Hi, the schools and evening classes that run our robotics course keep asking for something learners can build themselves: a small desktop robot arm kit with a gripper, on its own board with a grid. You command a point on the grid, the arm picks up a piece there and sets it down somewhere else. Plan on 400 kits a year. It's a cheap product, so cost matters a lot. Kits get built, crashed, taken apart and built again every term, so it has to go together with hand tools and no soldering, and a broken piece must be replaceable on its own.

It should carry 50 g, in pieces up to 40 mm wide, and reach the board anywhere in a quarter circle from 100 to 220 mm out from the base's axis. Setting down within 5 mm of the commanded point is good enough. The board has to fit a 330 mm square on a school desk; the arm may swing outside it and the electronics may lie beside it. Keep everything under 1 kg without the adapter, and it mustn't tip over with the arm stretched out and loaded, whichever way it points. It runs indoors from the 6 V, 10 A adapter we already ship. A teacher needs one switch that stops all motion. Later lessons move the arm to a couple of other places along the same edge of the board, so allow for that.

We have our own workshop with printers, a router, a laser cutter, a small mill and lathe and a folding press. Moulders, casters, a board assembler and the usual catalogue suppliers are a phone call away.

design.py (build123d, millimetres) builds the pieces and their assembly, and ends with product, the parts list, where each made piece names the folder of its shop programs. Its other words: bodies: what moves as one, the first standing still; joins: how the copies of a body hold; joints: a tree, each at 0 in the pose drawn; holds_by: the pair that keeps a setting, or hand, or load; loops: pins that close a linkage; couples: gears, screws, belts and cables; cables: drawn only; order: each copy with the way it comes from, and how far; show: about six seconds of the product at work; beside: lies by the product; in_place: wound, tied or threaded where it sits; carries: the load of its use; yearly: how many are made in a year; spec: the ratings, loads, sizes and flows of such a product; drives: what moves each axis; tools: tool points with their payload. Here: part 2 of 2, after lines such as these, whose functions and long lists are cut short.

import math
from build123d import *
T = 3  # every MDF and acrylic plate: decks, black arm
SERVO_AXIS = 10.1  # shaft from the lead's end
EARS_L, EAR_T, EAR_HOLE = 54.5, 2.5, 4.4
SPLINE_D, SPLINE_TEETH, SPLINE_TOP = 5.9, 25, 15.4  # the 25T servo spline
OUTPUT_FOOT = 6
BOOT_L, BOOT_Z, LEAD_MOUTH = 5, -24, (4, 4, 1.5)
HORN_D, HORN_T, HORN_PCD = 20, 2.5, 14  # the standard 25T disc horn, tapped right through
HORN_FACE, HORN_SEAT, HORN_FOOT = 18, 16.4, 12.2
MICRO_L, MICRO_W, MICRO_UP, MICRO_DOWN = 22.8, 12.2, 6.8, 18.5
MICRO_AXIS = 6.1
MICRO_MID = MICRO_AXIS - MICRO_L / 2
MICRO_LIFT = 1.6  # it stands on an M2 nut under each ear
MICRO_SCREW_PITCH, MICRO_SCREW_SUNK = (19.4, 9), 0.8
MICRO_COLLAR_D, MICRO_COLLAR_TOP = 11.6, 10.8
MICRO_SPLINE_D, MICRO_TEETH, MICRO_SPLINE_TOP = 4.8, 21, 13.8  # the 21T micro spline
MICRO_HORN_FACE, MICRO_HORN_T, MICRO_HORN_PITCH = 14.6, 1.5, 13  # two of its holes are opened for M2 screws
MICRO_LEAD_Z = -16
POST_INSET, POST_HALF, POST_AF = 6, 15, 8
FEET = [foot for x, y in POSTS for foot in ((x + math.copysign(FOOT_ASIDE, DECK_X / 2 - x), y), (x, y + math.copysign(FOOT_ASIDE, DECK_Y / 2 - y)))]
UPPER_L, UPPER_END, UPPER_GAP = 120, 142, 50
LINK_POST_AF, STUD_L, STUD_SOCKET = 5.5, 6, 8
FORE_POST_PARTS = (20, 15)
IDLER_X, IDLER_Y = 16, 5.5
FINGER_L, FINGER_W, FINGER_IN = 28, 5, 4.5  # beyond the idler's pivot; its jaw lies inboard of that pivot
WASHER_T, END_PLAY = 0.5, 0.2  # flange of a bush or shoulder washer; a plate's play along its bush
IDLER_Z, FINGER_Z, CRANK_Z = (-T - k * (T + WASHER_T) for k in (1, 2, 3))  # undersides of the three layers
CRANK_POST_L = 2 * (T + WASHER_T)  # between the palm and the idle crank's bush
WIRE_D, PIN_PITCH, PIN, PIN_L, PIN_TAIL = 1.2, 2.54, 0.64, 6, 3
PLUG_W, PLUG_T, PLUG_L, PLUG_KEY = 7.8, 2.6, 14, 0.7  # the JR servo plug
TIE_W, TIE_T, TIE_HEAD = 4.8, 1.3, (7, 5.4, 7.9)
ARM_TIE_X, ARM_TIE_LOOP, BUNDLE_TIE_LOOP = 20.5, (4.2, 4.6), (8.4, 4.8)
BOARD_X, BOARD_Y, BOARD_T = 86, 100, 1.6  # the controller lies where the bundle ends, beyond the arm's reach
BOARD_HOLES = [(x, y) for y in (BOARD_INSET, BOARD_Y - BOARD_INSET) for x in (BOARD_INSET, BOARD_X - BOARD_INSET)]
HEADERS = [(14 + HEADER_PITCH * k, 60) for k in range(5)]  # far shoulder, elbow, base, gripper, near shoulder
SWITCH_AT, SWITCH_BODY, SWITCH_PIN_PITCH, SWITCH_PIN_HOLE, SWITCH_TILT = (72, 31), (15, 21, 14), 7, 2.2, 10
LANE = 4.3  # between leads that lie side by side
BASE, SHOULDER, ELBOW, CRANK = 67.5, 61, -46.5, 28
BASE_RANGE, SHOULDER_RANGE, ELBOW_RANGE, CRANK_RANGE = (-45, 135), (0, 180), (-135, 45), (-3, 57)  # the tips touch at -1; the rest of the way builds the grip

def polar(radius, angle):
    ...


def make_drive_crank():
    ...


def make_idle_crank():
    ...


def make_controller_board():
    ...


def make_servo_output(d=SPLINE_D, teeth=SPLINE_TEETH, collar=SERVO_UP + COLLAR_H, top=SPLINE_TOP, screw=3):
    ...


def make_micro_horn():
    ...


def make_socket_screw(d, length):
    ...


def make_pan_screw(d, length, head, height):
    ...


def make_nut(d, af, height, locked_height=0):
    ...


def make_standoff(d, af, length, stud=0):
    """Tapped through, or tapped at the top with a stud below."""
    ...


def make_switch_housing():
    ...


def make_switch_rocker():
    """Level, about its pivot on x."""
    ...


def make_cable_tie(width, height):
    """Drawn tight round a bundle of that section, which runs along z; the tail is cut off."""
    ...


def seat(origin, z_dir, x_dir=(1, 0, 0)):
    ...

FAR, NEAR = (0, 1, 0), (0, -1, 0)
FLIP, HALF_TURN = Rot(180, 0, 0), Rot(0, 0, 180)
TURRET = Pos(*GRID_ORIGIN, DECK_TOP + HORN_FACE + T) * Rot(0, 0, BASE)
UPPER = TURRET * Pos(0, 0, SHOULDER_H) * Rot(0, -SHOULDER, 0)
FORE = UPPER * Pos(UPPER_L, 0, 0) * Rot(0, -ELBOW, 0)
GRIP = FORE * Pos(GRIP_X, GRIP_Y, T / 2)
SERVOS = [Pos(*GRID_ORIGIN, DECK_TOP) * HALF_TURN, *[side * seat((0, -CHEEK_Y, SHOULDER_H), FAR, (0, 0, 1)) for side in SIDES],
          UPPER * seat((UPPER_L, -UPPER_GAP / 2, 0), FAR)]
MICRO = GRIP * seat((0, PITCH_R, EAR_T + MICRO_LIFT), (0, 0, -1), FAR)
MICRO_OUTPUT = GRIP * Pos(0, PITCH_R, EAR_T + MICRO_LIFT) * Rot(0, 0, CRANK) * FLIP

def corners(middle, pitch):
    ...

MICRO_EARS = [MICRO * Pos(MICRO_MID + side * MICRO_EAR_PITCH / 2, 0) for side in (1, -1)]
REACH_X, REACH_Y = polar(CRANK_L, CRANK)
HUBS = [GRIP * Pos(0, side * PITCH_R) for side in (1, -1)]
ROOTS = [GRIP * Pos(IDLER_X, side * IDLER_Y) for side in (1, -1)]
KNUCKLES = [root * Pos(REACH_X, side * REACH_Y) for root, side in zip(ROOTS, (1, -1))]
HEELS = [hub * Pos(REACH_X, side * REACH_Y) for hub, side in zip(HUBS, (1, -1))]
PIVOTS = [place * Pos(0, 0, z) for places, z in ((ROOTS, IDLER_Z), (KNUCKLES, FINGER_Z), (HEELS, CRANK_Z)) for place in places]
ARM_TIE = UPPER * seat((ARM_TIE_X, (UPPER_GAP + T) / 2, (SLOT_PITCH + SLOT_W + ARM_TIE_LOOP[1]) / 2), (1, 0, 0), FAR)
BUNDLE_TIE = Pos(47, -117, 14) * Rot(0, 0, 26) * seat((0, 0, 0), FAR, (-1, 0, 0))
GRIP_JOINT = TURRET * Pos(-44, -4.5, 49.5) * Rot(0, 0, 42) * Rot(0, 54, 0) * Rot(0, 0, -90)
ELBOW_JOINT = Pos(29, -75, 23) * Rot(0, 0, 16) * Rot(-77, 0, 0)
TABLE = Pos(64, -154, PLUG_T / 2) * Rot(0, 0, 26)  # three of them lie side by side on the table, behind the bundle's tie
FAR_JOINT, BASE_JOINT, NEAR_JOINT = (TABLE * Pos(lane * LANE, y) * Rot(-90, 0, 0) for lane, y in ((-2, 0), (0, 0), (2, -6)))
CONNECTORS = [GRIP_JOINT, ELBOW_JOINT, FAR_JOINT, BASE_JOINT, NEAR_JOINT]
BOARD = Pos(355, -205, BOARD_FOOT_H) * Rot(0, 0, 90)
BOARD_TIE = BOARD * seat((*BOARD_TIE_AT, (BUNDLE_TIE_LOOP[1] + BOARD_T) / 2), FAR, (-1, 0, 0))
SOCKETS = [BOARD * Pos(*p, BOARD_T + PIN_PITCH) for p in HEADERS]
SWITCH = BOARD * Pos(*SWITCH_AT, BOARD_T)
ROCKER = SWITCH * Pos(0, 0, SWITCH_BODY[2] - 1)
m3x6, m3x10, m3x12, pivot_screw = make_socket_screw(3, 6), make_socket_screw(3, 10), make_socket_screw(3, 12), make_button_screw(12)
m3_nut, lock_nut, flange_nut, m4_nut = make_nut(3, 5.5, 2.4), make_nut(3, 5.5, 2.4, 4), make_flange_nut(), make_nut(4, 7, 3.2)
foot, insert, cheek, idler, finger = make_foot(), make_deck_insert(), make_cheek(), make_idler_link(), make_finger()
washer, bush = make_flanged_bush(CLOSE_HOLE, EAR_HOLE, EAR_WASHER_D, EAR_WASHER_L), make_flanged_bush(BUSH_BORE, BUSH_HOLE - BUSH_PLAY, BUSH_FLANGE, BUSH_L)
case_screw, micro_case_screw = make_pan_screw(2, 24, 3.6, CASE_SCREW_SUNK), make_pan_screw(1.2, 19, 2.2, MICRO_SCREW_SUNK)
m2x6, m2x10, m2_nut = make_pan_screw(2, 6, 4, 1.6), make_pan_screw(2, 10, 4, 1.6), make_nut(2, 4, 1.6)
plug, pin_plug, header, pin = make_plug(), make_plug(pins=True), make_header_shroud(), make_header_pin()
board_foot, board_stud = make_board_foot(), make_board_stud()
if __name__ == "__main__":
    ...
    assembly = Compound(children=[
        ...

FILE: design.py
        *[MICRO * Pos(*p, MICRO_SCREW_SUNK - MICRO_DOWN) * FLIP * micro_case_screw for p in corners(MICRO_MID, MICRO_SCREW_PITCH)],  # Micro case screw
        MICRO_OUTPUT * make_servo_output(MICRO_SPLINE_D, MICRO_TEETH, MICRO_COLLAR_TOP, MICRO_SPLINE_TOP, 2),  # Micro servo output-1
        MICRO_OUTPUT * make_micro_horn(),  # Micro horn-1
        MICRO_OUTPUT * Pos(0, 0, MICRO_HORN_FACE) * make_pan_screw(2, 5, 4, 1.6),  # Micro centre screw-1
        *[MICRO_OUTPUT * Pos(side * MICRO_HORN_PITCH / 2, 0, MICRO_HORN_FACE + T) * m2x6 for side in (-1, 1)],  # Micro horn screw
        *[MICRO_OUTPUT * Pos(side * MICRO_HORN_PITCH / 2, 0, MICRO_HORN_FACE - MICRO_HORN_T) * FLIP * m2_nut for side in (-1, 1)],  # Micro horn nut
        *[ear * FLIP * m2x10 for ear in MICRO_EARS],  # Micro ear screw
        *[ear * Pos(0, 0, z) * Rot(0, 0, 30) * m2_nut for z in (EAR_T, EAR_T + MICRO_LIFT + T) for ear in MICRO_EARS],  # Micro ear nut
        HUBS[0] * Pos(0, 0, CRANK_Z) * Rot(0, 0, CRANK) * make_drive_crank(),  # Drive crank-1
        HUBS[1] * Pos(0, 0, CRANK_Z) * Rot(0, 0, -CRANK) * make_idle_crank(),  # Idle crank-1
        HUBS[1] * make_socket_screw(3, 16),  # Crank pivot-1
        HUBS[1] * Pos(0, 0, CRANK_Z - END_PLAY) * FLIP * make_nut(3, 5.5, 1.5),  # Crank pivot nut-1
        HUBS[1] * Pos(0, 0, -T - CRANK_POST_L) * make_standoff(3, LINK_POST_AF, CRANK_POST_L),  # Crank post-1
        ROOTS[0] * Pos(0, 0, IDLER_Z) * Rot(0, 0, CRANK) * idler,  # Idler link-1
        ROOTS[1] * Pos(0, 0, IDLER_Z + T) * Rot(0, 0, -CRANK) * FLIP * idler,  # Idler link-2
        KNUCKLES[0] * Pos(0, 0, FINGER_Z) * finger,  # Finger-1
        KNUCKLES[1] * Pos(0, 0, FINGER_Z + T) * FLIP * finger,  # Finger-2
        *[pivot * Pos(0, 0, -END_PLAY) * FLIP * pivot_screw for pivot in PIVOTS],  # Pivot screw
        *[pivot * Pos(0, 0, 2 * T + WASHER_T) * lock_nut for pivot in PIVOTS],  # Pivot nut
        *[pivot * Pos(0, 0, T) * bush for pivot in (*PIVOTS, HUBS[1] * Pos(0, 0, CRANK_Z))],  # Pivot bush
        ARM_TIE * make_cable_tie(*ARM_TIE_LOOP),  # Arm tie-1
        BUNDLE_TIE * make_cable_tie(*BUNDLE_TIE_LOOP),  # Bundle tie-1
        *[place * plug for place in (*SOCKETS, *CONNECTORS)],  # Lead plug
        *[place * FLIP * pin_plug for place in CONNECTORS],  # Extension plug
        BOARD * make_controller_board(),  # Controller board-1
        *[BOARD * Pos(*p, BOARD_T) * header for p in HEADERS],  # Servo header
        *[BOARD * Pos(x + k * PIN_PITCH, y, BOARD_T) * pin for x, y in HEADERS for k in (-1, 0, 1)],  # Header pin
        SWITCH * make_switch_housing(),  # Stop switch-1
        ROCKER * Rot(-SWITCH_TILT, 0, 0) * make_switch_rocker(),  # Stop rocker-1
        *[BOARD * Pos(*p) * board_foot for p in BOARD_HOLES],  # Board foot
        *[BOARD * Pos(*p) * board_stud for p in BOARD_HOLES],  # Board stud
        *[BOARD * Pos(*p, BOARD_T) * m4_nut for p in BOARD_HOLES],  # Board nut
        BOARD_TIE * make_cable_tie(BUNDLE_TIE_LOOP[0], BUNDLE_TIE_LOOP[1] + BOARD_T),  # Board tie-1
    ])


# ======== The product


def at(frame, *point):
    return list((frame * Pos(*point)).position) if point else list(frame.position)


def way(frame, *direction):
    return list(Vector(at(frame, *direction)) - frame.position)


def named(piece, *numbers):
    return [f"{piece}-{n}" for n in numbers]


def servo_parts(n):
    """All of standard servo n that stays with its case."""
    return [f"Servo case-{n}", f"Servo boot-{n}", *named("Servo case screw", *range(4 * n - 3, 4 * n + 1))]


def horn_parts(n):
    """All that turns with the output of standard servo n."""
    return [f"Servo output-{n}", f"Disc horn-{n}", f"Centre screw-{n}", *named("Horn screw", 2 * n - 1, 2 * n)]


def ear_parts(*numbers):
    return named("Ear screw", *numbers) + named("Ear washer", *numbers) + named("Ear nut", *numbers)


def pivot_parts(n):
    return [f"Pivot screw-{n}", f"Pivot nut-{n}", f"Pivot bush-{n}"]


def put(copies, direction=None, travel=30):
    step = {"put": [copies] if isinstance(copies, str) else copies}
    return step | {"from": list(direction), "travel": travel} if direction else step


def back(direction):
    return [-v for v in direction]


def servo_steps(n, inward, ears):
    """Servo n goes through its plate from the shaft's side, and gets its horn."""
    return [put([*servo_parts(n), f"Servo output-{n}"], inward, 40),
            put(named("Ear washer", *ears), inward), put(named("Ear screw", *ears), back(inward)), put(named("Ear nut", *ears), inward),
            put(f"Disc horn-{n}", inward), put(f"Centre screw-{n}", inward)]


def bushed(plate, n):
    """A plate of the gripper gets the bush and screw of pivot n before it is hung on."""
    return [put(plate), put(f"Pivot bush-{n}", NORMAL), put(f"Pivot screw-{n}", back(NORMAL))]


def lead(*stations):
    """The three wires of one flat lead. A station is (body, point), or (body, place, pitch) where a plug, tie or boot holds the lead:
    it runs along that place's z and lies across its x. In a plug the orange wire is always at -x."""
    points = [s[1].position if len(s) == 3 else Vector(s[1]) for s in stations]
    wires, across = ([], [], []), Vector(way(stations[0][1], 1, 0, 0))
    for k, (body, place, *pitch) in enumerate(stations):
        if pitch:
            heading, side = Vector(way(place, 0, 0, 1)), Vector(way(place, 1, 0, 0))
            across = side if pitch == [PIN_PITCH] or side.dot(across) > 0 else -side
        else:
            heading = ((points[k + 1] - points[k]).normalized() + (points[k] - points[k - 1]).normalized()).normalized()
            across = (across - heading * across.dot(heading)).normalized()
        for n, wire in enumerate(wires):
            wire.append([body, list(points[k] + across * (n - 1) * (pitch[0] if pitch else WIRE_D)), list(heading)])
    return [{"d": WIRE_D, "finish": colour, "through": wire} for colour, wire in zip(("#e8781e plastic", "#c0321a plastic", "#4a2a1c plastic"), wires)]


def through_tie(tie, n):
    """Lead n has the same place in both ties round the bundle."""
    column, row = ((1, 1), (1, 0), (1, -1), (-1, 1), (-1, 0))[n]
    return [("platform", tie * Pos(column * (3 * WIRE_D + 0.2) / 2, row * (WIRE_D + 0.1), z), WIRE_D) for z in (-TIE_W, TIE_W)]


def from_board(n):
    """Out of plug n on the controller, through the board's tie, and round the bow on the table that pays out as the base turns."""
    bow = ((228, -169, 7, 100), (198, -184, 1, 128), (165, -213, 1, 122), (130, -224, 1, 88), (101, -213, 1, 52), (84, -192, 1, 30))  # places and headings
    return [*out_of_joint("platform", SOCKETS[n]), ("platform", at(SOCKETS[n], (2 - n) * 2, 9, PLUG_L + 6)),
            *through_tie(BOARD_TIE * Pos(0, BOARD_T / 2), n), *[("platform", at(Pos(x, y, z) * Rot(0, 0, turn), (n - 2) * LANE, 0, 0)) for x, y, z, turn in bow]]


def past_connectors(n):
    """The long extensions lie over the three connectors on the table, and go on through the bundle's tie."""
    return [*from_board(n), *run("platform", TABLE, *[((n - 2) * LANE, y, PLUG_T) for y in (-20, 10)]), *through_tie(BUNDLE_TIE, n)]


def into_boot(body, servo):
    return [(body, servo * seat((SERVO_AXIS + x, 0, BOOT_Z), (-1, 0, 0), FAR), WIRE_D) for x in (BOOT_L + 0.5, -1.8)]


def into_joint(body, joint):
    return [(body, joint * Pos(0, 0, z - PLUG_L), PIN_PITCH) for z in (-1, 2)]


def out_of_joint(body, joint):
    return [(body, joint * Pos(0, 0, z + PLUG_L), PIN_PITCH) for z in (-2, 1)]


def run(body, frame, *points):
    return [(body, at(frame, *p)) for p in points]


def thread(d, start, end, male=False, x=0, y=0):
    return {"male": male, "d": d, "pitch": {2: 0.4, 3: 0.5, 4: 0.7}[d], "from": [x, y, start], "to": [x, y, end]}


def standoff(d, af, length, material, finish, grams, stud=0):
    threads = [thread(d, length, length - STUD_SOCKET), thread(d, 0, -stud, male=True)] if stud else [thread(d, 0, length)]
    kind = f"male-female hexagon standoff M{d} x {length:g} + {stud}, tapped {STUD_SOCKET} deep" if stud else f"female-female hexagon standoff M{d} x {length:g}"
    return {"bought": f"{kind}, {af} across flats, {material}", "material": material, "finish": finish, "grams": grams, "threads": threads}


def plate(folder):
    return {"folder": folder, "material": "acrylic", "finish": "glossy black plastic"}


def hinge(name, on, moves, frame, axis, limits=None, drawn=0):
    joint = {"name": name, "type": "hinge", "on": on, "moves": moves, "at": at(frame), "axis": axis}
    return joint | {"range": [v - drawn for v in limits]} if limits else joint


WORLD = Location()
UP, DOWN, ACROSS, ALONG, NORMAL = [0, 0, 1], [0, 0, -1], way(TURRET, *FAR), way(FORE, 1, 0, 0), way(FORE, 0, 0, 1)
SERVO = "hobby servo standard 55 g, metal gears, 1.08 N m at 6 V, 2 A stalled"
MICRO_SERVO = "hobby servo micro 13 g, metal gears, 0.18 N m, 4.8 to 6 V, 0.8 A stalled"
FLANGED_BEARING = "flanged ball bearing F634ZZ, 4 x 16 x 5"
STOP_SWITCH = "latching rocker switch 21 x 15 with board pins, 1-pole, 10 A"
PIN_HEADER = "shrouded pin header 1x3, keyed for the JR servo plug, 2.54 mm pitch, straight, 3 A"
STUD_FOOT = "rubber foot with stud 10 x 8, M4 x 10, 4 kg"
BLACK = "blackened steel"
MICRO_PARTS = ["Micro servo case-1", *named("Micro case screw", 1, 2, 3, 4)]
PLATFORM_FEET, BOARD_FEET = named("Foot", *range(1, len(FEET) + 1)), [*named("Board foot", 1, 2, 3, 4), *named("Board stud", 1, 2, 3, 4)]
HEADER_PINS = named("Header pin", *range(1, 3 * len(HEADERS) + 1))

product = {
    "name": "Desktop servo robot arm kit on a gridded platform",
    "yearly": 400,
    "pieces": {
        "Lower deck": {"folder": "lower_deck", "material": "MDF", "finish": "MDF"},
        "Upper deck": {"folder": "upper_deck", "material": "MDF", "finish": "MDF"},
        "Deck insert": {"folder": "deck_insert", "material": "MDF", "finish": "MDF"},
        "Ear plate": {"folder": "ear_plate", "material": "aluminium 6061-T6", "finish": "aluminium"},
        "Turret floor": plate("turret_floor"),
        "Cheek": plate("cheek"),
        "Upper servo plate": plate("upper_servo_plate"),
        "Upper bearing plate": plate("upper_bearing_plate"),
        "Forearm horn side": plate("forearm_horn_side"),
        "Forearm axle side": plate("forearm_axle_side"),
        "End plate": plate("end_plate"),
        "Palm": plate("palm"),
        "Drive crank": plate("drive_crank"),
        "Idle crank": plate("idle_crank"),
        "Idler link": plate("idler_link"),
        "Finger": plate("finger"),
        "Controller board": {"folder": "controller_board", "material": "FR4", "finish": "green plastic"},
        "Servo case": {"bought": SERVO, "material": "pa6, glass-filled", "finish": "black plastic", "grams": 51},
        "Servo output": {"bought": SERVO, "material": "brass", "finish": "brass", "grams": 1.5, "threads": [thread(3, SPLINE_TOP, OUTPUT_FOOT + 1)]},
        "Servo boot": {"bought": SERVO, "material": "rubber", "finish": "black rubber", "grams": 0.1},
        "Servo case screw": {"bought": SERVO, "material": "steel", "finish": "nickel", "grams": 0.6},
        "Disc horn": {"bought": "servo disc horn 25T, 20 across, four M3 on 14", "material": "aluminium 6061-T6", "finish": "aluminium", "grams": 2.2,
                      "threads": [thread(3, HORN_FACE, HORN_FACE - HORN_T, x=x, y=y) for x, y in (polar(HORN_PCD / 2, a) for a in (0, 90, 180, 270))]},
        "Micro servo case": {"bought": MICRO_SERVO, "material": "pc", "finish": "#4b4239 plastic", "grams": 11.7},
        "Micro servo output": {"bought": MICRO_SERVO, "material": "brass", "finish": "brass", "grams": 0.7, "threads": [thread(2, MICRO_SPLINE_TOP, OUTPUT_FOOT + 1)]},
        "Micro case screw": {"bought": MICRO_SERVO, "material": "steel", "finish": "nickel", "grams": 0.15},
        "Micro horn": {"bought": "micro servo horn 21T, two arms", "material": "pa6", "finish": "black plastic", "grams": 0.25},
        "Bearing outer ring": {"bought": FLANGED_BEARING, "material": "bearing steel 100Cr6", "finish": "polished steel", "grams": 4.6},
        "Bearing inner ring": {"bought": FLANGED_BEARING, "material": "bearing steel 100Cr6", "finish": "polished steel", "grams": 1.2},
        "Axle spacer": {"bought": "round spacer M4 x 2, bore 4.2, outside 7, aluminium", "material": "aluminium", "finish": "aluminium", "grams": 0.13},
        "Lower post": standoff(4, POST_AF, POST_HALF, "aluminium", "aluminium", 1.8),
        "Upper post": standoff(4, POST_AF, POST_HALF, "aluminium", "aluminium", 2.2, stud=STUD_L),
        "Upper standoff": standoff(3, LINK_POST_AF, UPPER_GAP / 2, "nylon", "black plastic", 0.6),
        "Upper stud standoff": standoff(3, LINK_POST_AF, UPPER_GAP / 2, "nylon", "black plastic", 0.7, stud=STUD_L),
        "Forearm standoff": standoff(3, LINK_POST_AF, FORE_POST_PARTS[0], "nylon", "black plastic", 0.5),
        "Forearm stud standoff": standoff(3, LINK_POST_AF, FORE_POST_PARTS[1], "nylon", "black plastic", 0.4, stud=STUD_L),
        "Crank post": standoff(3, LINK_POST_AF, CRANK_POST_L, "brass", "black nickel", 1.1),
        "Pivot bush": {"bought": "flanged spacer bush M3, shank 3.96 x 3.2 (running fit, 3.94 to 3.97), flange 6 x 0.5, brass", "material": "brass", "finish": "black nickel", "grams": 0.23},
        "Ear washer": {"bought": "shoulder washer M3, shank 4.4 x 2, flange 7 x 0.5, nylon", "material": "nylon", "finish": "black plastic", "grams": 0.04},
        "Deck nut": {"bought": "flange nut M3, smooth, DIN 6923", "material": "steel", "finish": "zinc steel", "grams": 0.7, "threads": [thread(3, 0, 3.7)]},
        "Foot": {"bought": "self-adhesive rubber foot 10 x 5, 1.5 kg", "material": "polyurethane", "finish": "black rubber", "grams": 0.33},
        "Board foot": {"bought": STUD_FOOT, "material": "rubber", "finish": "black rubber", "grams": 0.52},
        "Board stud": {"bought": STUD_FOOT, "material": "zinc steel", "finish": "zinc steel", "grams": 1.42, "threads": [thread(4, 0, 10, male=True)]},
        # Plain nuts, and screws in horns and splines, get a drop of thread lock that is safe for acrylic. The pivots' nuts are screwed home on their bushes.
        "Deck screw": {"bought": "ISO4762 M4x10", "finish": BLACK},
        "Elbow axle": {"bought": "ISO4762 M4x16", "finish": BLACK},
        "Axle nut": {"bought": "ISO10511 M4", "finish": BLACK},
        "Centre screw": {"bought": "ISO4762 M3x6", "finish": BLACK},
        "Horn screw": {"bought": "ISO4762 M3x6", "finish": BLACK},
        "Board nut": {"bought": "ISO4032 M4", "finish": "zinc steel"},
        "Ear screw": {"bought": "ISO4762 M3x10", "finish": BLACK},
        "Base screw": {"bought": "ISO4762 M3x12", "finish": BLACK},
        "T-slot screw": {"bought": "ISO4762 M3x10", "finish": BLACK},
        "Standoff screw": {"bought": "ISO4762 M3x10", "finish": BLACK},
        "Pivot screw": {"bought": "ISO7380 M3x12", "finish": BLACK},
        "Crank pivot": {"bought": "ISO4762 M3x16", "finish": BLACK},
        "Crank pivot nut": {"bought": "ISO4035 M3", "finish": BLACK},
        "Ear nut": {"bought": "ISO4032 M3", "finish": "zinc steel"},
        "T-slot nut": {"bought": "ISO4032 M3", "finish": BLACK},
        "Pivot nut": {"bought": "ISO10511 M3", "finish": "nickel"},
        "Micro centre screw": {"bought": "ISO7045 M2x5", "finish": "zinc steel"},
        "Micro ear screw": {"bought": "ISO7045 M2x10", "finish": "zinc steel"},
        "Micro ear nut": {"bought": "ISO4032 M2", "finish": "zinc steel"},
        "Micro horn screw": {"bought": "ISO7045 M2x6", "finish": "zinc steel"},
        "Micro horn nut": {"bought": "ISO4032 M2", "finish": "zinc steel"},
        "Arm tie": {"bought": "white nylon cable tie, 4.8 wide, drawn round a rail and one lead", "material": "pa66", "finish": "white plastic", "grams": 0.45},
        "Bundle tie": {"bought": "white nylon cable tie, 4.8 wide, drawn round five leads", "material": "pa66", "finish": "white plastic", "grams": 0.5},
        "Board tie": {"bought": "white nylon cable tie, 4.8 wide, drawn through the board and round five leads", "material": "pa66", "finish": "white plastic", "grams": 0.5},
        "Lead plug": {"bought": "JR servo plug, 3 sockets at 2.54, 3 A", "material": "pbt", "finish": "black plastic", "grams": 0.5},
        "Extension plug": {"bought": "servo extension plug, 3 pins at 2.54, 3 A", "material": "pbt", "finish": "black plastic", "grams": 0.6},
        "Stop switch": {"bought": STOP_SWITCH, "material": "pa66", "finish": "black plastic", "grams": 3},
        "Stop rocker": {"bought": STOP_SWITCH, "material": "pa66", "finish": "red plastic", "grams": 1},
        "Servo header": {"bought": PIN_HEADER, "material": "pbt", "finish": "black plastic", "grams": 0.3},
        "Header pin": {"bought": PIN_HEADER, "material": "brass", "finish": "brass", "grams": 0.04},
    },
    "bodies": {
        "platform": [],
        "turret": ["Turret floor-1", *named("Cheek", 1, 2), *named("T-slot screw", 1, 2), *named("T-slot nut", 1, 2), *horn_parts(1),
                   *servo_parts(2), *servo_parts(3), *ear_parts(1, 2, 3, 4),
                   "Lead plug-6", "Extension plug-1"],  # the inline connectors hang or lie on their leads; this one goes with the turret, the others stay
        "upper arm": ["Upper servo plate-1", "Upper bearing plate-1", *named("Upper standoff", 1, 2), *named("Upper stud standoff", 1, 2), *named("Standoff screw", 1, 2, 4, 5),
                      *horn_parts(2), *horn_parts(3), *servo_parts(4), *ear_parts(5, 6), "Bearing outer ring-1", "Arm tie-1"],
        "forearm": ["Forearm horn side-1", "Forearm axle side-1", "Forearm standoff-1", "Forearm stud standoff-1", *named("Standoff screw", 3, 6), *horn_parts(4),
                    "Bearing inner ring-1", "Axle spacer-1", "Elbow axle-1", "Axle nut-1", "End plate-1", "Palm-1", "T-slot screw-3", "T-slot nut-3",
                    *MICRO_PARTS, *named("Micro ear screw", 1, 2), *named("Micro ear nut", 1, 2, 3, 4), *pivot_parts(1), *pivot_parts(2),
                    "Crank pivot-1", "Crank post-1", "Crank pivot nut-1", "Pivot bush-7"],
        "drive crank": ["Drive crank-1", "Micro servo output-1", "Micro horn-1", "Micro centre screw-1", *named("Micro horn screw", 1, 2), *named("Micro horn nut", 1, 2)],
        "idle crank": ["Idle crank-1"],
        "far link": ["Idler link-1", *pivot_parts(3)],
        "near link": ["Idler link-2", *pivot_parts(4)],
        "far finger": ["Finger-1", *pivot_parts(5)],
        "near finger": ["Finger-2", *pivot_parts(6)],
        "rocker": ["Stop rocker-1"],
    },
    "joins": [
        ["Bearing outer ring-1", "Upper bearing plate-1", "press"],
        ["Arm tie-1", "Upper bearing plate-1", "tie"],
        ["Board tie-1", "Controller board-1", "tie"],
        *[[foot, "Lower deck-1", "glue"] for foot in PLATFORM_FEET],
        *[[insert, "Upper deck-1", "press"] for insert in named("Deck insert", 1, 2)],
        *[[f"Ear washer-{k}", f"Servo case-{n}", "press"] for k, n in enumerate((2, 2, 3, 3, 4, 4, 1, 1, 1, 1), 1)],
        *[[part, "Controller board-1", "solder"] for part in ("Stop switch-1", *HEADER_PINS)],
        # Plugs hold by their sprung contacts, and pull off by hand
        *[[f"Lead plug-{k // 3 + 1}", pin, "press"] for k, pin in enumerate(HEADER_PINS)],
        *[[f"Lead plug-{n + 5}", f"Extension plug-{n}", "press"] for n in range(1, len(CONNECTORS) + 1)],
    ],
    "joints": [
        hinge("base", "platform", "turret", TURRET, UP, BASE_RANGE, BASE),
        hinge("shoulder", "turret", "upper arm", UPPER, back(ACROSS), SHOULDER_RANGE, SHOULDER),
        hinge("elbow", "upper arm", "forearm", FORE, back(ACROSS), ELBOW_RANGE, ELBOW),
        hinge("grip", "forearm", "drive crank", HUBS[0], NORMAL, CRANK_RANGE, CRANK),
        hinge("idle crank", "forearm", "idle crank", HUBS[1], NORMAL),
        hinge("far link", "forearm", "far link", ROOTS[0], NORMAL),
        hinge("near link", "forearm", "near link", ROOTS[1], NORMAL),
        hinge("far finger", "drive crank", "far finger", HEELS[0], NORMAL),
        hinge("near finger", "idle crank", "near finger", HEELS[1], NORMAL),
        hinge("stop switch", "platform", "rocker", ROCKER, way(ROCKER, 1, 0, 0), (0, 2 * SWITCH_TILT)) | {"holds_by": ["Stop rocker-1", "Stop switch-1"]},
    ],
    "loops": [{"between": [f"{side} finger", f"{side} link"], "at": at(knuckle), "axis": NORMAL} for side, knuckle in zip(("far", "near"), KNUCKLES)],
    "couples": [{"follows": "idle crank", "drive": "grip", "ratio": -1, "between": ["Idle crank-1", "Drive crank-1"]}],
    # Peak is the servos' stall torque, rated a third of it; the shoulder has two servos, which get mirrored and separately trimmed pulses.
    # The micro servo is rated at 4.8 V only; on 6 V it gives about a fifth more.
    "drives": [
        {"joint": "base", "by": ["Servo case-1", "Servo output-1"], "rated": 0.36, "peak": 1.08, "speed": 350, "brake": False},
        {"joint": "shoulder", "by": ["Servo case-2", "Servo output-2"], "rated": 0.36, "peak": 1.08, "speed": 350, "brake": False},
        {"joint": "shoulder", "by": ["Servo case-3", "Servo output-3"], "rated": 0.36, "peak": 1.08, "speed": 350, "brake": False},
        {"joint": "elbow", "by": ["Servo case-4", "Servo output-4"], "rated": 0.36, "peak": 1.08, "speed": 350, "brake": False},
        {"joint": "grip", "by": ["Micro servo case-1", "Micro servo output-1"], "rated": 0.06, "peak": 0.18, "speed": 550, "brake": False},
    ],
    "tools": [{"on": "Palm-1", "at": at(GRIP, IDLER_X + REACH_X + FINGER_L - 5, 0, FINGER_Z + T / 2), "payload_kg": 0.05}],

    # Supply: an outside adapter gives 6 V, 10 A through a keyed XT30 plug to J1 of the controller; fuse F1 follows it.
    # F1 is a 5 A blade: it carries the 3.3 A that the leads' fuses hold and rides out a start, and the adapter's 10 A opens it in seconds.
    # The adapter's cord and the Nano's USB cable are the user's, and are left out
    # Logic rail: 5 V, 0.05 A to the Nano A1, from F1 through its own fuse F7 (0.2 A), diode D2, 470 uF and the low-drop regulator U1; USB alone can't feed the servos.
    # Servo rail: 6 V, 8.8 A for the moment that all five start or stall, behind F1 and the latching stop switch SW1, with 1000 uF across it.
    # Input A2 senses that rail through R7 and R8. When it drops the program halts and holds all pulses low, so the servos stay limp
    # when SW1 is set back; only the start button SW2, on input A1, lets it go on, one joint at a time.
    # Each lead has a resettable fuse (F2 to F6) that holds the servo's rated current and trips under its stall current:
    # 0.75 A and 1.5 A for the standard servos, 0.3 A and 0.6 A for the micro.
    # Input A0 reads the gripper's current on shunt R10, so that the program stops closing when the jaws press.
    # Each servo holds its own motor driver and potentiometer; there are no brakes, fans or other sensors.
    # Leads, three wires of 3 A each (orange signal, red supply, brown ground); each is the servo's own 300 and an extension to a keyed header:
    #   far shoulder 2 A, J2, output 10, 300; elbow 2 A, J3, output 9, 400; base 2 A, J4, output 6, 300;
    #   gripper 0.8 A, J5, output 5, 500; near shoulder 2 A, J6, output 3, 300.
    "cables": [
        *lead(*from_board(0), *into_joint("platform", FAR_JOINT)),
        *lead(*out_of_joint("platform", FAR_JOINT), *through_tie(BUNDLE_TIE, 0), *run("platform", WORLD, (24, -88, 17), (6, -62, 24), (-11, -35, 45)),
              *run("turret", TURRET, (-47, 37, 23), (-32, 54, 54), (-21, 62, 70), (-8, 68, 74)), *into_boot("turret", SERVOS[2])),
        *lead(*past_connectors(3), *run("platform", WORLD, (39, -98, 30), (32, -84, 53)), *run("turret", TURRET, (-80, -32, 10), (-64, -19, 30)), *into_joint("turret", GRIP_JOINT)),
        *lead(*out_of_joint("turret", GRIP_JOINT), *run("turret", TURRET, (-23, 15, 62)),
              *[("upper arm", ARM_TIE * Pos(0, ARM_TIE_LOOP[1] / 2 - 0.75, z), WIRE_D) for z in (-TIE_W, TIE_W)],
              *run("upper arm", UPPER, (42, 28, 18), (59, 31, 18), (71, 38, 8), (92, 50, -11)), *run("forearm", FORE, (13, 57, -21), (41, 49, -4), (57, 43, 5), (72, 38, 17)),
              *[("forearm", MICRO * seat((MICRO_AXIS + x, 0, MICRO_LEAD_Z), (-1, 0, 0), FAR), WIRE_D) for x in (1, -1.8)]),
        *lead(*from_board(2), *into_joint("platform", BASE_JOINT)),
        *lead(*out_of_joint("platform", BASE_JOINT), *through_tie(BUNDLE_TIE, 2),
              *run("platform", WORLD, (31, -93, 10), (18, -66, 9), (7, -39, 10), (-3, -6, 15), (-4, 11, 17)), *into_boot("platform", SERVOS[0])),
        *lead(*past_connectors(1), *into_joint("platform", ELBOW_JOINT)),
        *lead(*out_of_joint("platform", ELBOW_JOINT), *run("platform", WORLD, (28, -49, 40)), *run("turret", TURRET, (-54, -34, -2), (-41, -36, 35), (-22, -35, 66)),
              *run("upper arm", UPPER, (35, -36, 19), (53, -37, 15), (91, -40, 18), (117, -44, 19), (133, -46, 17), (141, -48, 8)), *into_boot("upper arm", SERVOS[3])),
        *lead(*from_board(4), *into_joint("platform", NEAR_JOINT)),
        *lead(*out_of_joint("platform", NEAR_JOINT), *through_tie(BUNDLE_TIE, 4), *run("platform", WORLD, (39, -96, 13), (38, -67, 21), (50, -53, 52)),
              *run("turret", TURRET, (-42, -72, 24), (-26, -86, 45), (-11, -87, 53), (-3, -83, 64), (0, -76, 70)), *into_boot("turret", SERVOS[1])),
    ],
    "order": [
        put("Lower deck-1"),
        put(named("Lower post", 1, 2, 3, 4), UP),
        put(named("Deck screw", 1, 2, 3, 4), DOWN),
        put(named("Upper post", 1, 2, 3, 4), UP),
        put(PLATFORM_FEET, DOWN),
        {"group": "deck", "steps": [
            put("Upper deck-1"), put([*servo_parts(1), "Servo output-1"], UP, 40), put("Ear plate-1", FAR, 40),
            put(named("Ear washer", 7, 8, 9, 10), UP), put(named("Base screw", 1, 2, 3, 4), UP), put(named("Deck nut", 1, 2, 3, 4), DOWN),
            put(named("Deck insert", 1, 2), UP)]},
        put("@deck", UP, 40),
        put(named("Deck screw", 5, 6, 7, 8), UP),
        {"group": "far side", "steps": [
            put("Cheek-2"), *servo_steps(3, back(ACROSS), (3, 4)),
            put("Upper bearing plate-1", back(ACROSS)), put(named("Horn screw", 5, 6), back(ACROSS)),
            put(["Bearing outer ring-1", "Bearing inner ring-1"], back(ACROSS))]},
        {"group": "floor", "steps": [put("Turret floor-1"), put("Disc horn-1", DOWN), put(named("Horn screw", 1, 2), UP)]},
        {"group": "far link", "steps": bushed("Idler link-1", 1)},
        {"group": "near link", "steps": bushed("Idler link-2", 2)},
        {"group": "far finger", "steps": bushed("Finger-1", 3)},
        {"group": "near finger", "steps": bushed("Finger-2", 4)},
        {"group": "drive crank", "steps": [
            *bushed("Drive crank-1", 5), put("Micro horn-1", NORMAL), put(named("Micro horn screw", 1, 2), back(NORMAL)), put(named("Micro horn nut", 1, 2), NORMAL)]},
        {"group": "idle crank", "steps": [*bushed("Idle crank-1", 6), put("Pivot bush-7", NORMAL)]},
        {"group": "micro servo", "steps": [
            put([*MICRO_PARTS, "Micro servo output-1"]), put(named("Micro ear screw", 1, 2), NORMAL), put(named("Micro ear nut", 1, 2), back(NORMAL))]},
        {"group": "gripper", "steps": [
            put("Palm-1"), put("T-slot nut-3", NORMAL), put("End plate-1", back(ALONG)), put("T-slot screw-3", back(ALONG)),
            put("@micro servo", NORMAL), put(named("Micro ear nut", 3, 4), back(NORMAL)),
            put("Crank post-1", back(NORMAL)), put("Crank pivot-1", NORMAL),
            put("@far link", back(NORMAL)), put("Pivot nut-1", NORMAL), put("@near link", back(NORMAL)), put("Pivot nut-2", NORMAL),
            put("@far finger", back(NORMAL)), put("Pivot nut-3", NORMAL), put("@near finger", back(NORMAL)), put("Pivot nut-4", NORMAL),
            put("@drive crank", back(NORMAL)), put("Micro centre screw-1", back(NORMAL)), put("Pivot nut-5", NORMAL),
            put("@idle crank", back(NORMAL)), put("Crank pivot nut-1", back(NORMAL)), put("Pivot nut-6", NORMAL)]},
        {"group": "axle side", "steps": [put("Forearm axle side-1"), put("Elbow axle-1", ACROSS), put("Axle spacer-1", back(ACROSS))]},
        {"group": "arm", "steps": [
            put("Cheek-1"), *servo_steps(2, ACROSS, (1, 2)),
            put("Upper servo plate-1", ACROSS), put(named("Horn screw", 3, 4), ACROSS),
            *servo_steps(4, ACROSS, [5]), put("Ear washer-6", ACROSS), put("Ear screw-6", ACROSS), put("Ear nut-6", back(ACROSS)),
            put("Forearm horn side-1", ACROSS), put(named("Horn screw", 7, 8), ACROSS),
            put([*named("Upper standoff", 1, 2), "Forearm standoff-1"], ACROSS), put(named("Standoff screw", 1, 2, 3), back(ACROSS)),
            put([*named("Upper stud standoff", 1, 2), "Forearm stud standoff-1"], ACROSS),
            put("@far side", ACROSS, 40), put(named("Standoff screw", 4, 5), ACROSS),
            put(named("T-slot nut", 1, 2), ACROSS, 10), put("@floor", DOWN), put(named("T-slot screw", 1, 2), DOWN),
            put("@gripper", ACROSS, 60), put("@axle side", ACROSS), put("Standoff screw-6", ACROSS), put("Axle nut-1", back(ACROSS), 12)]},
        put("@arm", UP, 40),
        put("Centre screw-1", UP),
        {"group": "controller", "steps": [
            put("Controller board-1"), put([*named("Servo header", 1, 2, 3, 4, 5), *HEADER_PINS], UP), put(["Stop switch-1", "Stop rocker-1"], UP),
            put(BOARD_FEET, DOWN), put(named("Board nut", 1, 2, 3, 4), UP)]},
        put("@controller", UP),
        put(named("Lead plug", 1, 2, 3, 4, 5), UP),
        *[step for n, joint in enumerate(CONNECTORS, 1) for step in (put(f"Lead plug-{n + 5}", way(joint, 0, 0, 1), 10), put(f"Extension plug-{n}", way(joint, 0, 0, -1), 10))],
        {"put": ["Arm tie-1", "Bundle tie-1", "Board tie-1"], "in_place": "tied"},
    ],
    "show": [
        {"move": {"base": -45, "grip": 26}, "seconds": 0.8},
        {"move": {"shoulder": -26, "elbow": -41}, "seconds": 0.9},
        {"move": {"grip": -22}, "seconds": 0.6},
        {"move": {"shoulder": 15, "elbow": -15}, "seconds": 0.8},
        {"move": {"base": 12}, "seconds": 0.8},
        {"move": {"shoulder": -40, "elbow": -14}, "seconds": 0.9},
        {"move": {"grip": 15}, "seconds": 0.5},
        {"move": {"base": 0, "shoulder": 0, "elbow": 0, "grip": 0}, "seconds": 1},
    ],
    "carries": [{"on": ["Finger-1", "Finger-2"], "newtons": 0.5}],
    "beside": ["Controller board-1", *BOARD_FEET],
    # Watts and loads are those of stalled servos; the stalled elbow presses both fingertips on the deck.
    "spec": {"grams": 880, "volts": 6, "watts": 53,
             "loads": [{"joint": joint, "newton_metres": torque} for joint, torque in (("base", 1.08), ("shoulder", 2.16), ("elbow", 1.08), ("grip", 0.22))]
             + [{"on": f"Finger-{n}", "newtons": 3.6, "way": NORMAL, "at": at(knuckle, FINGER_L - 1, 0, FINGER_Z + T / 2)} for n, knuckle in enumerate(KNUCKLES, 1)]},
}
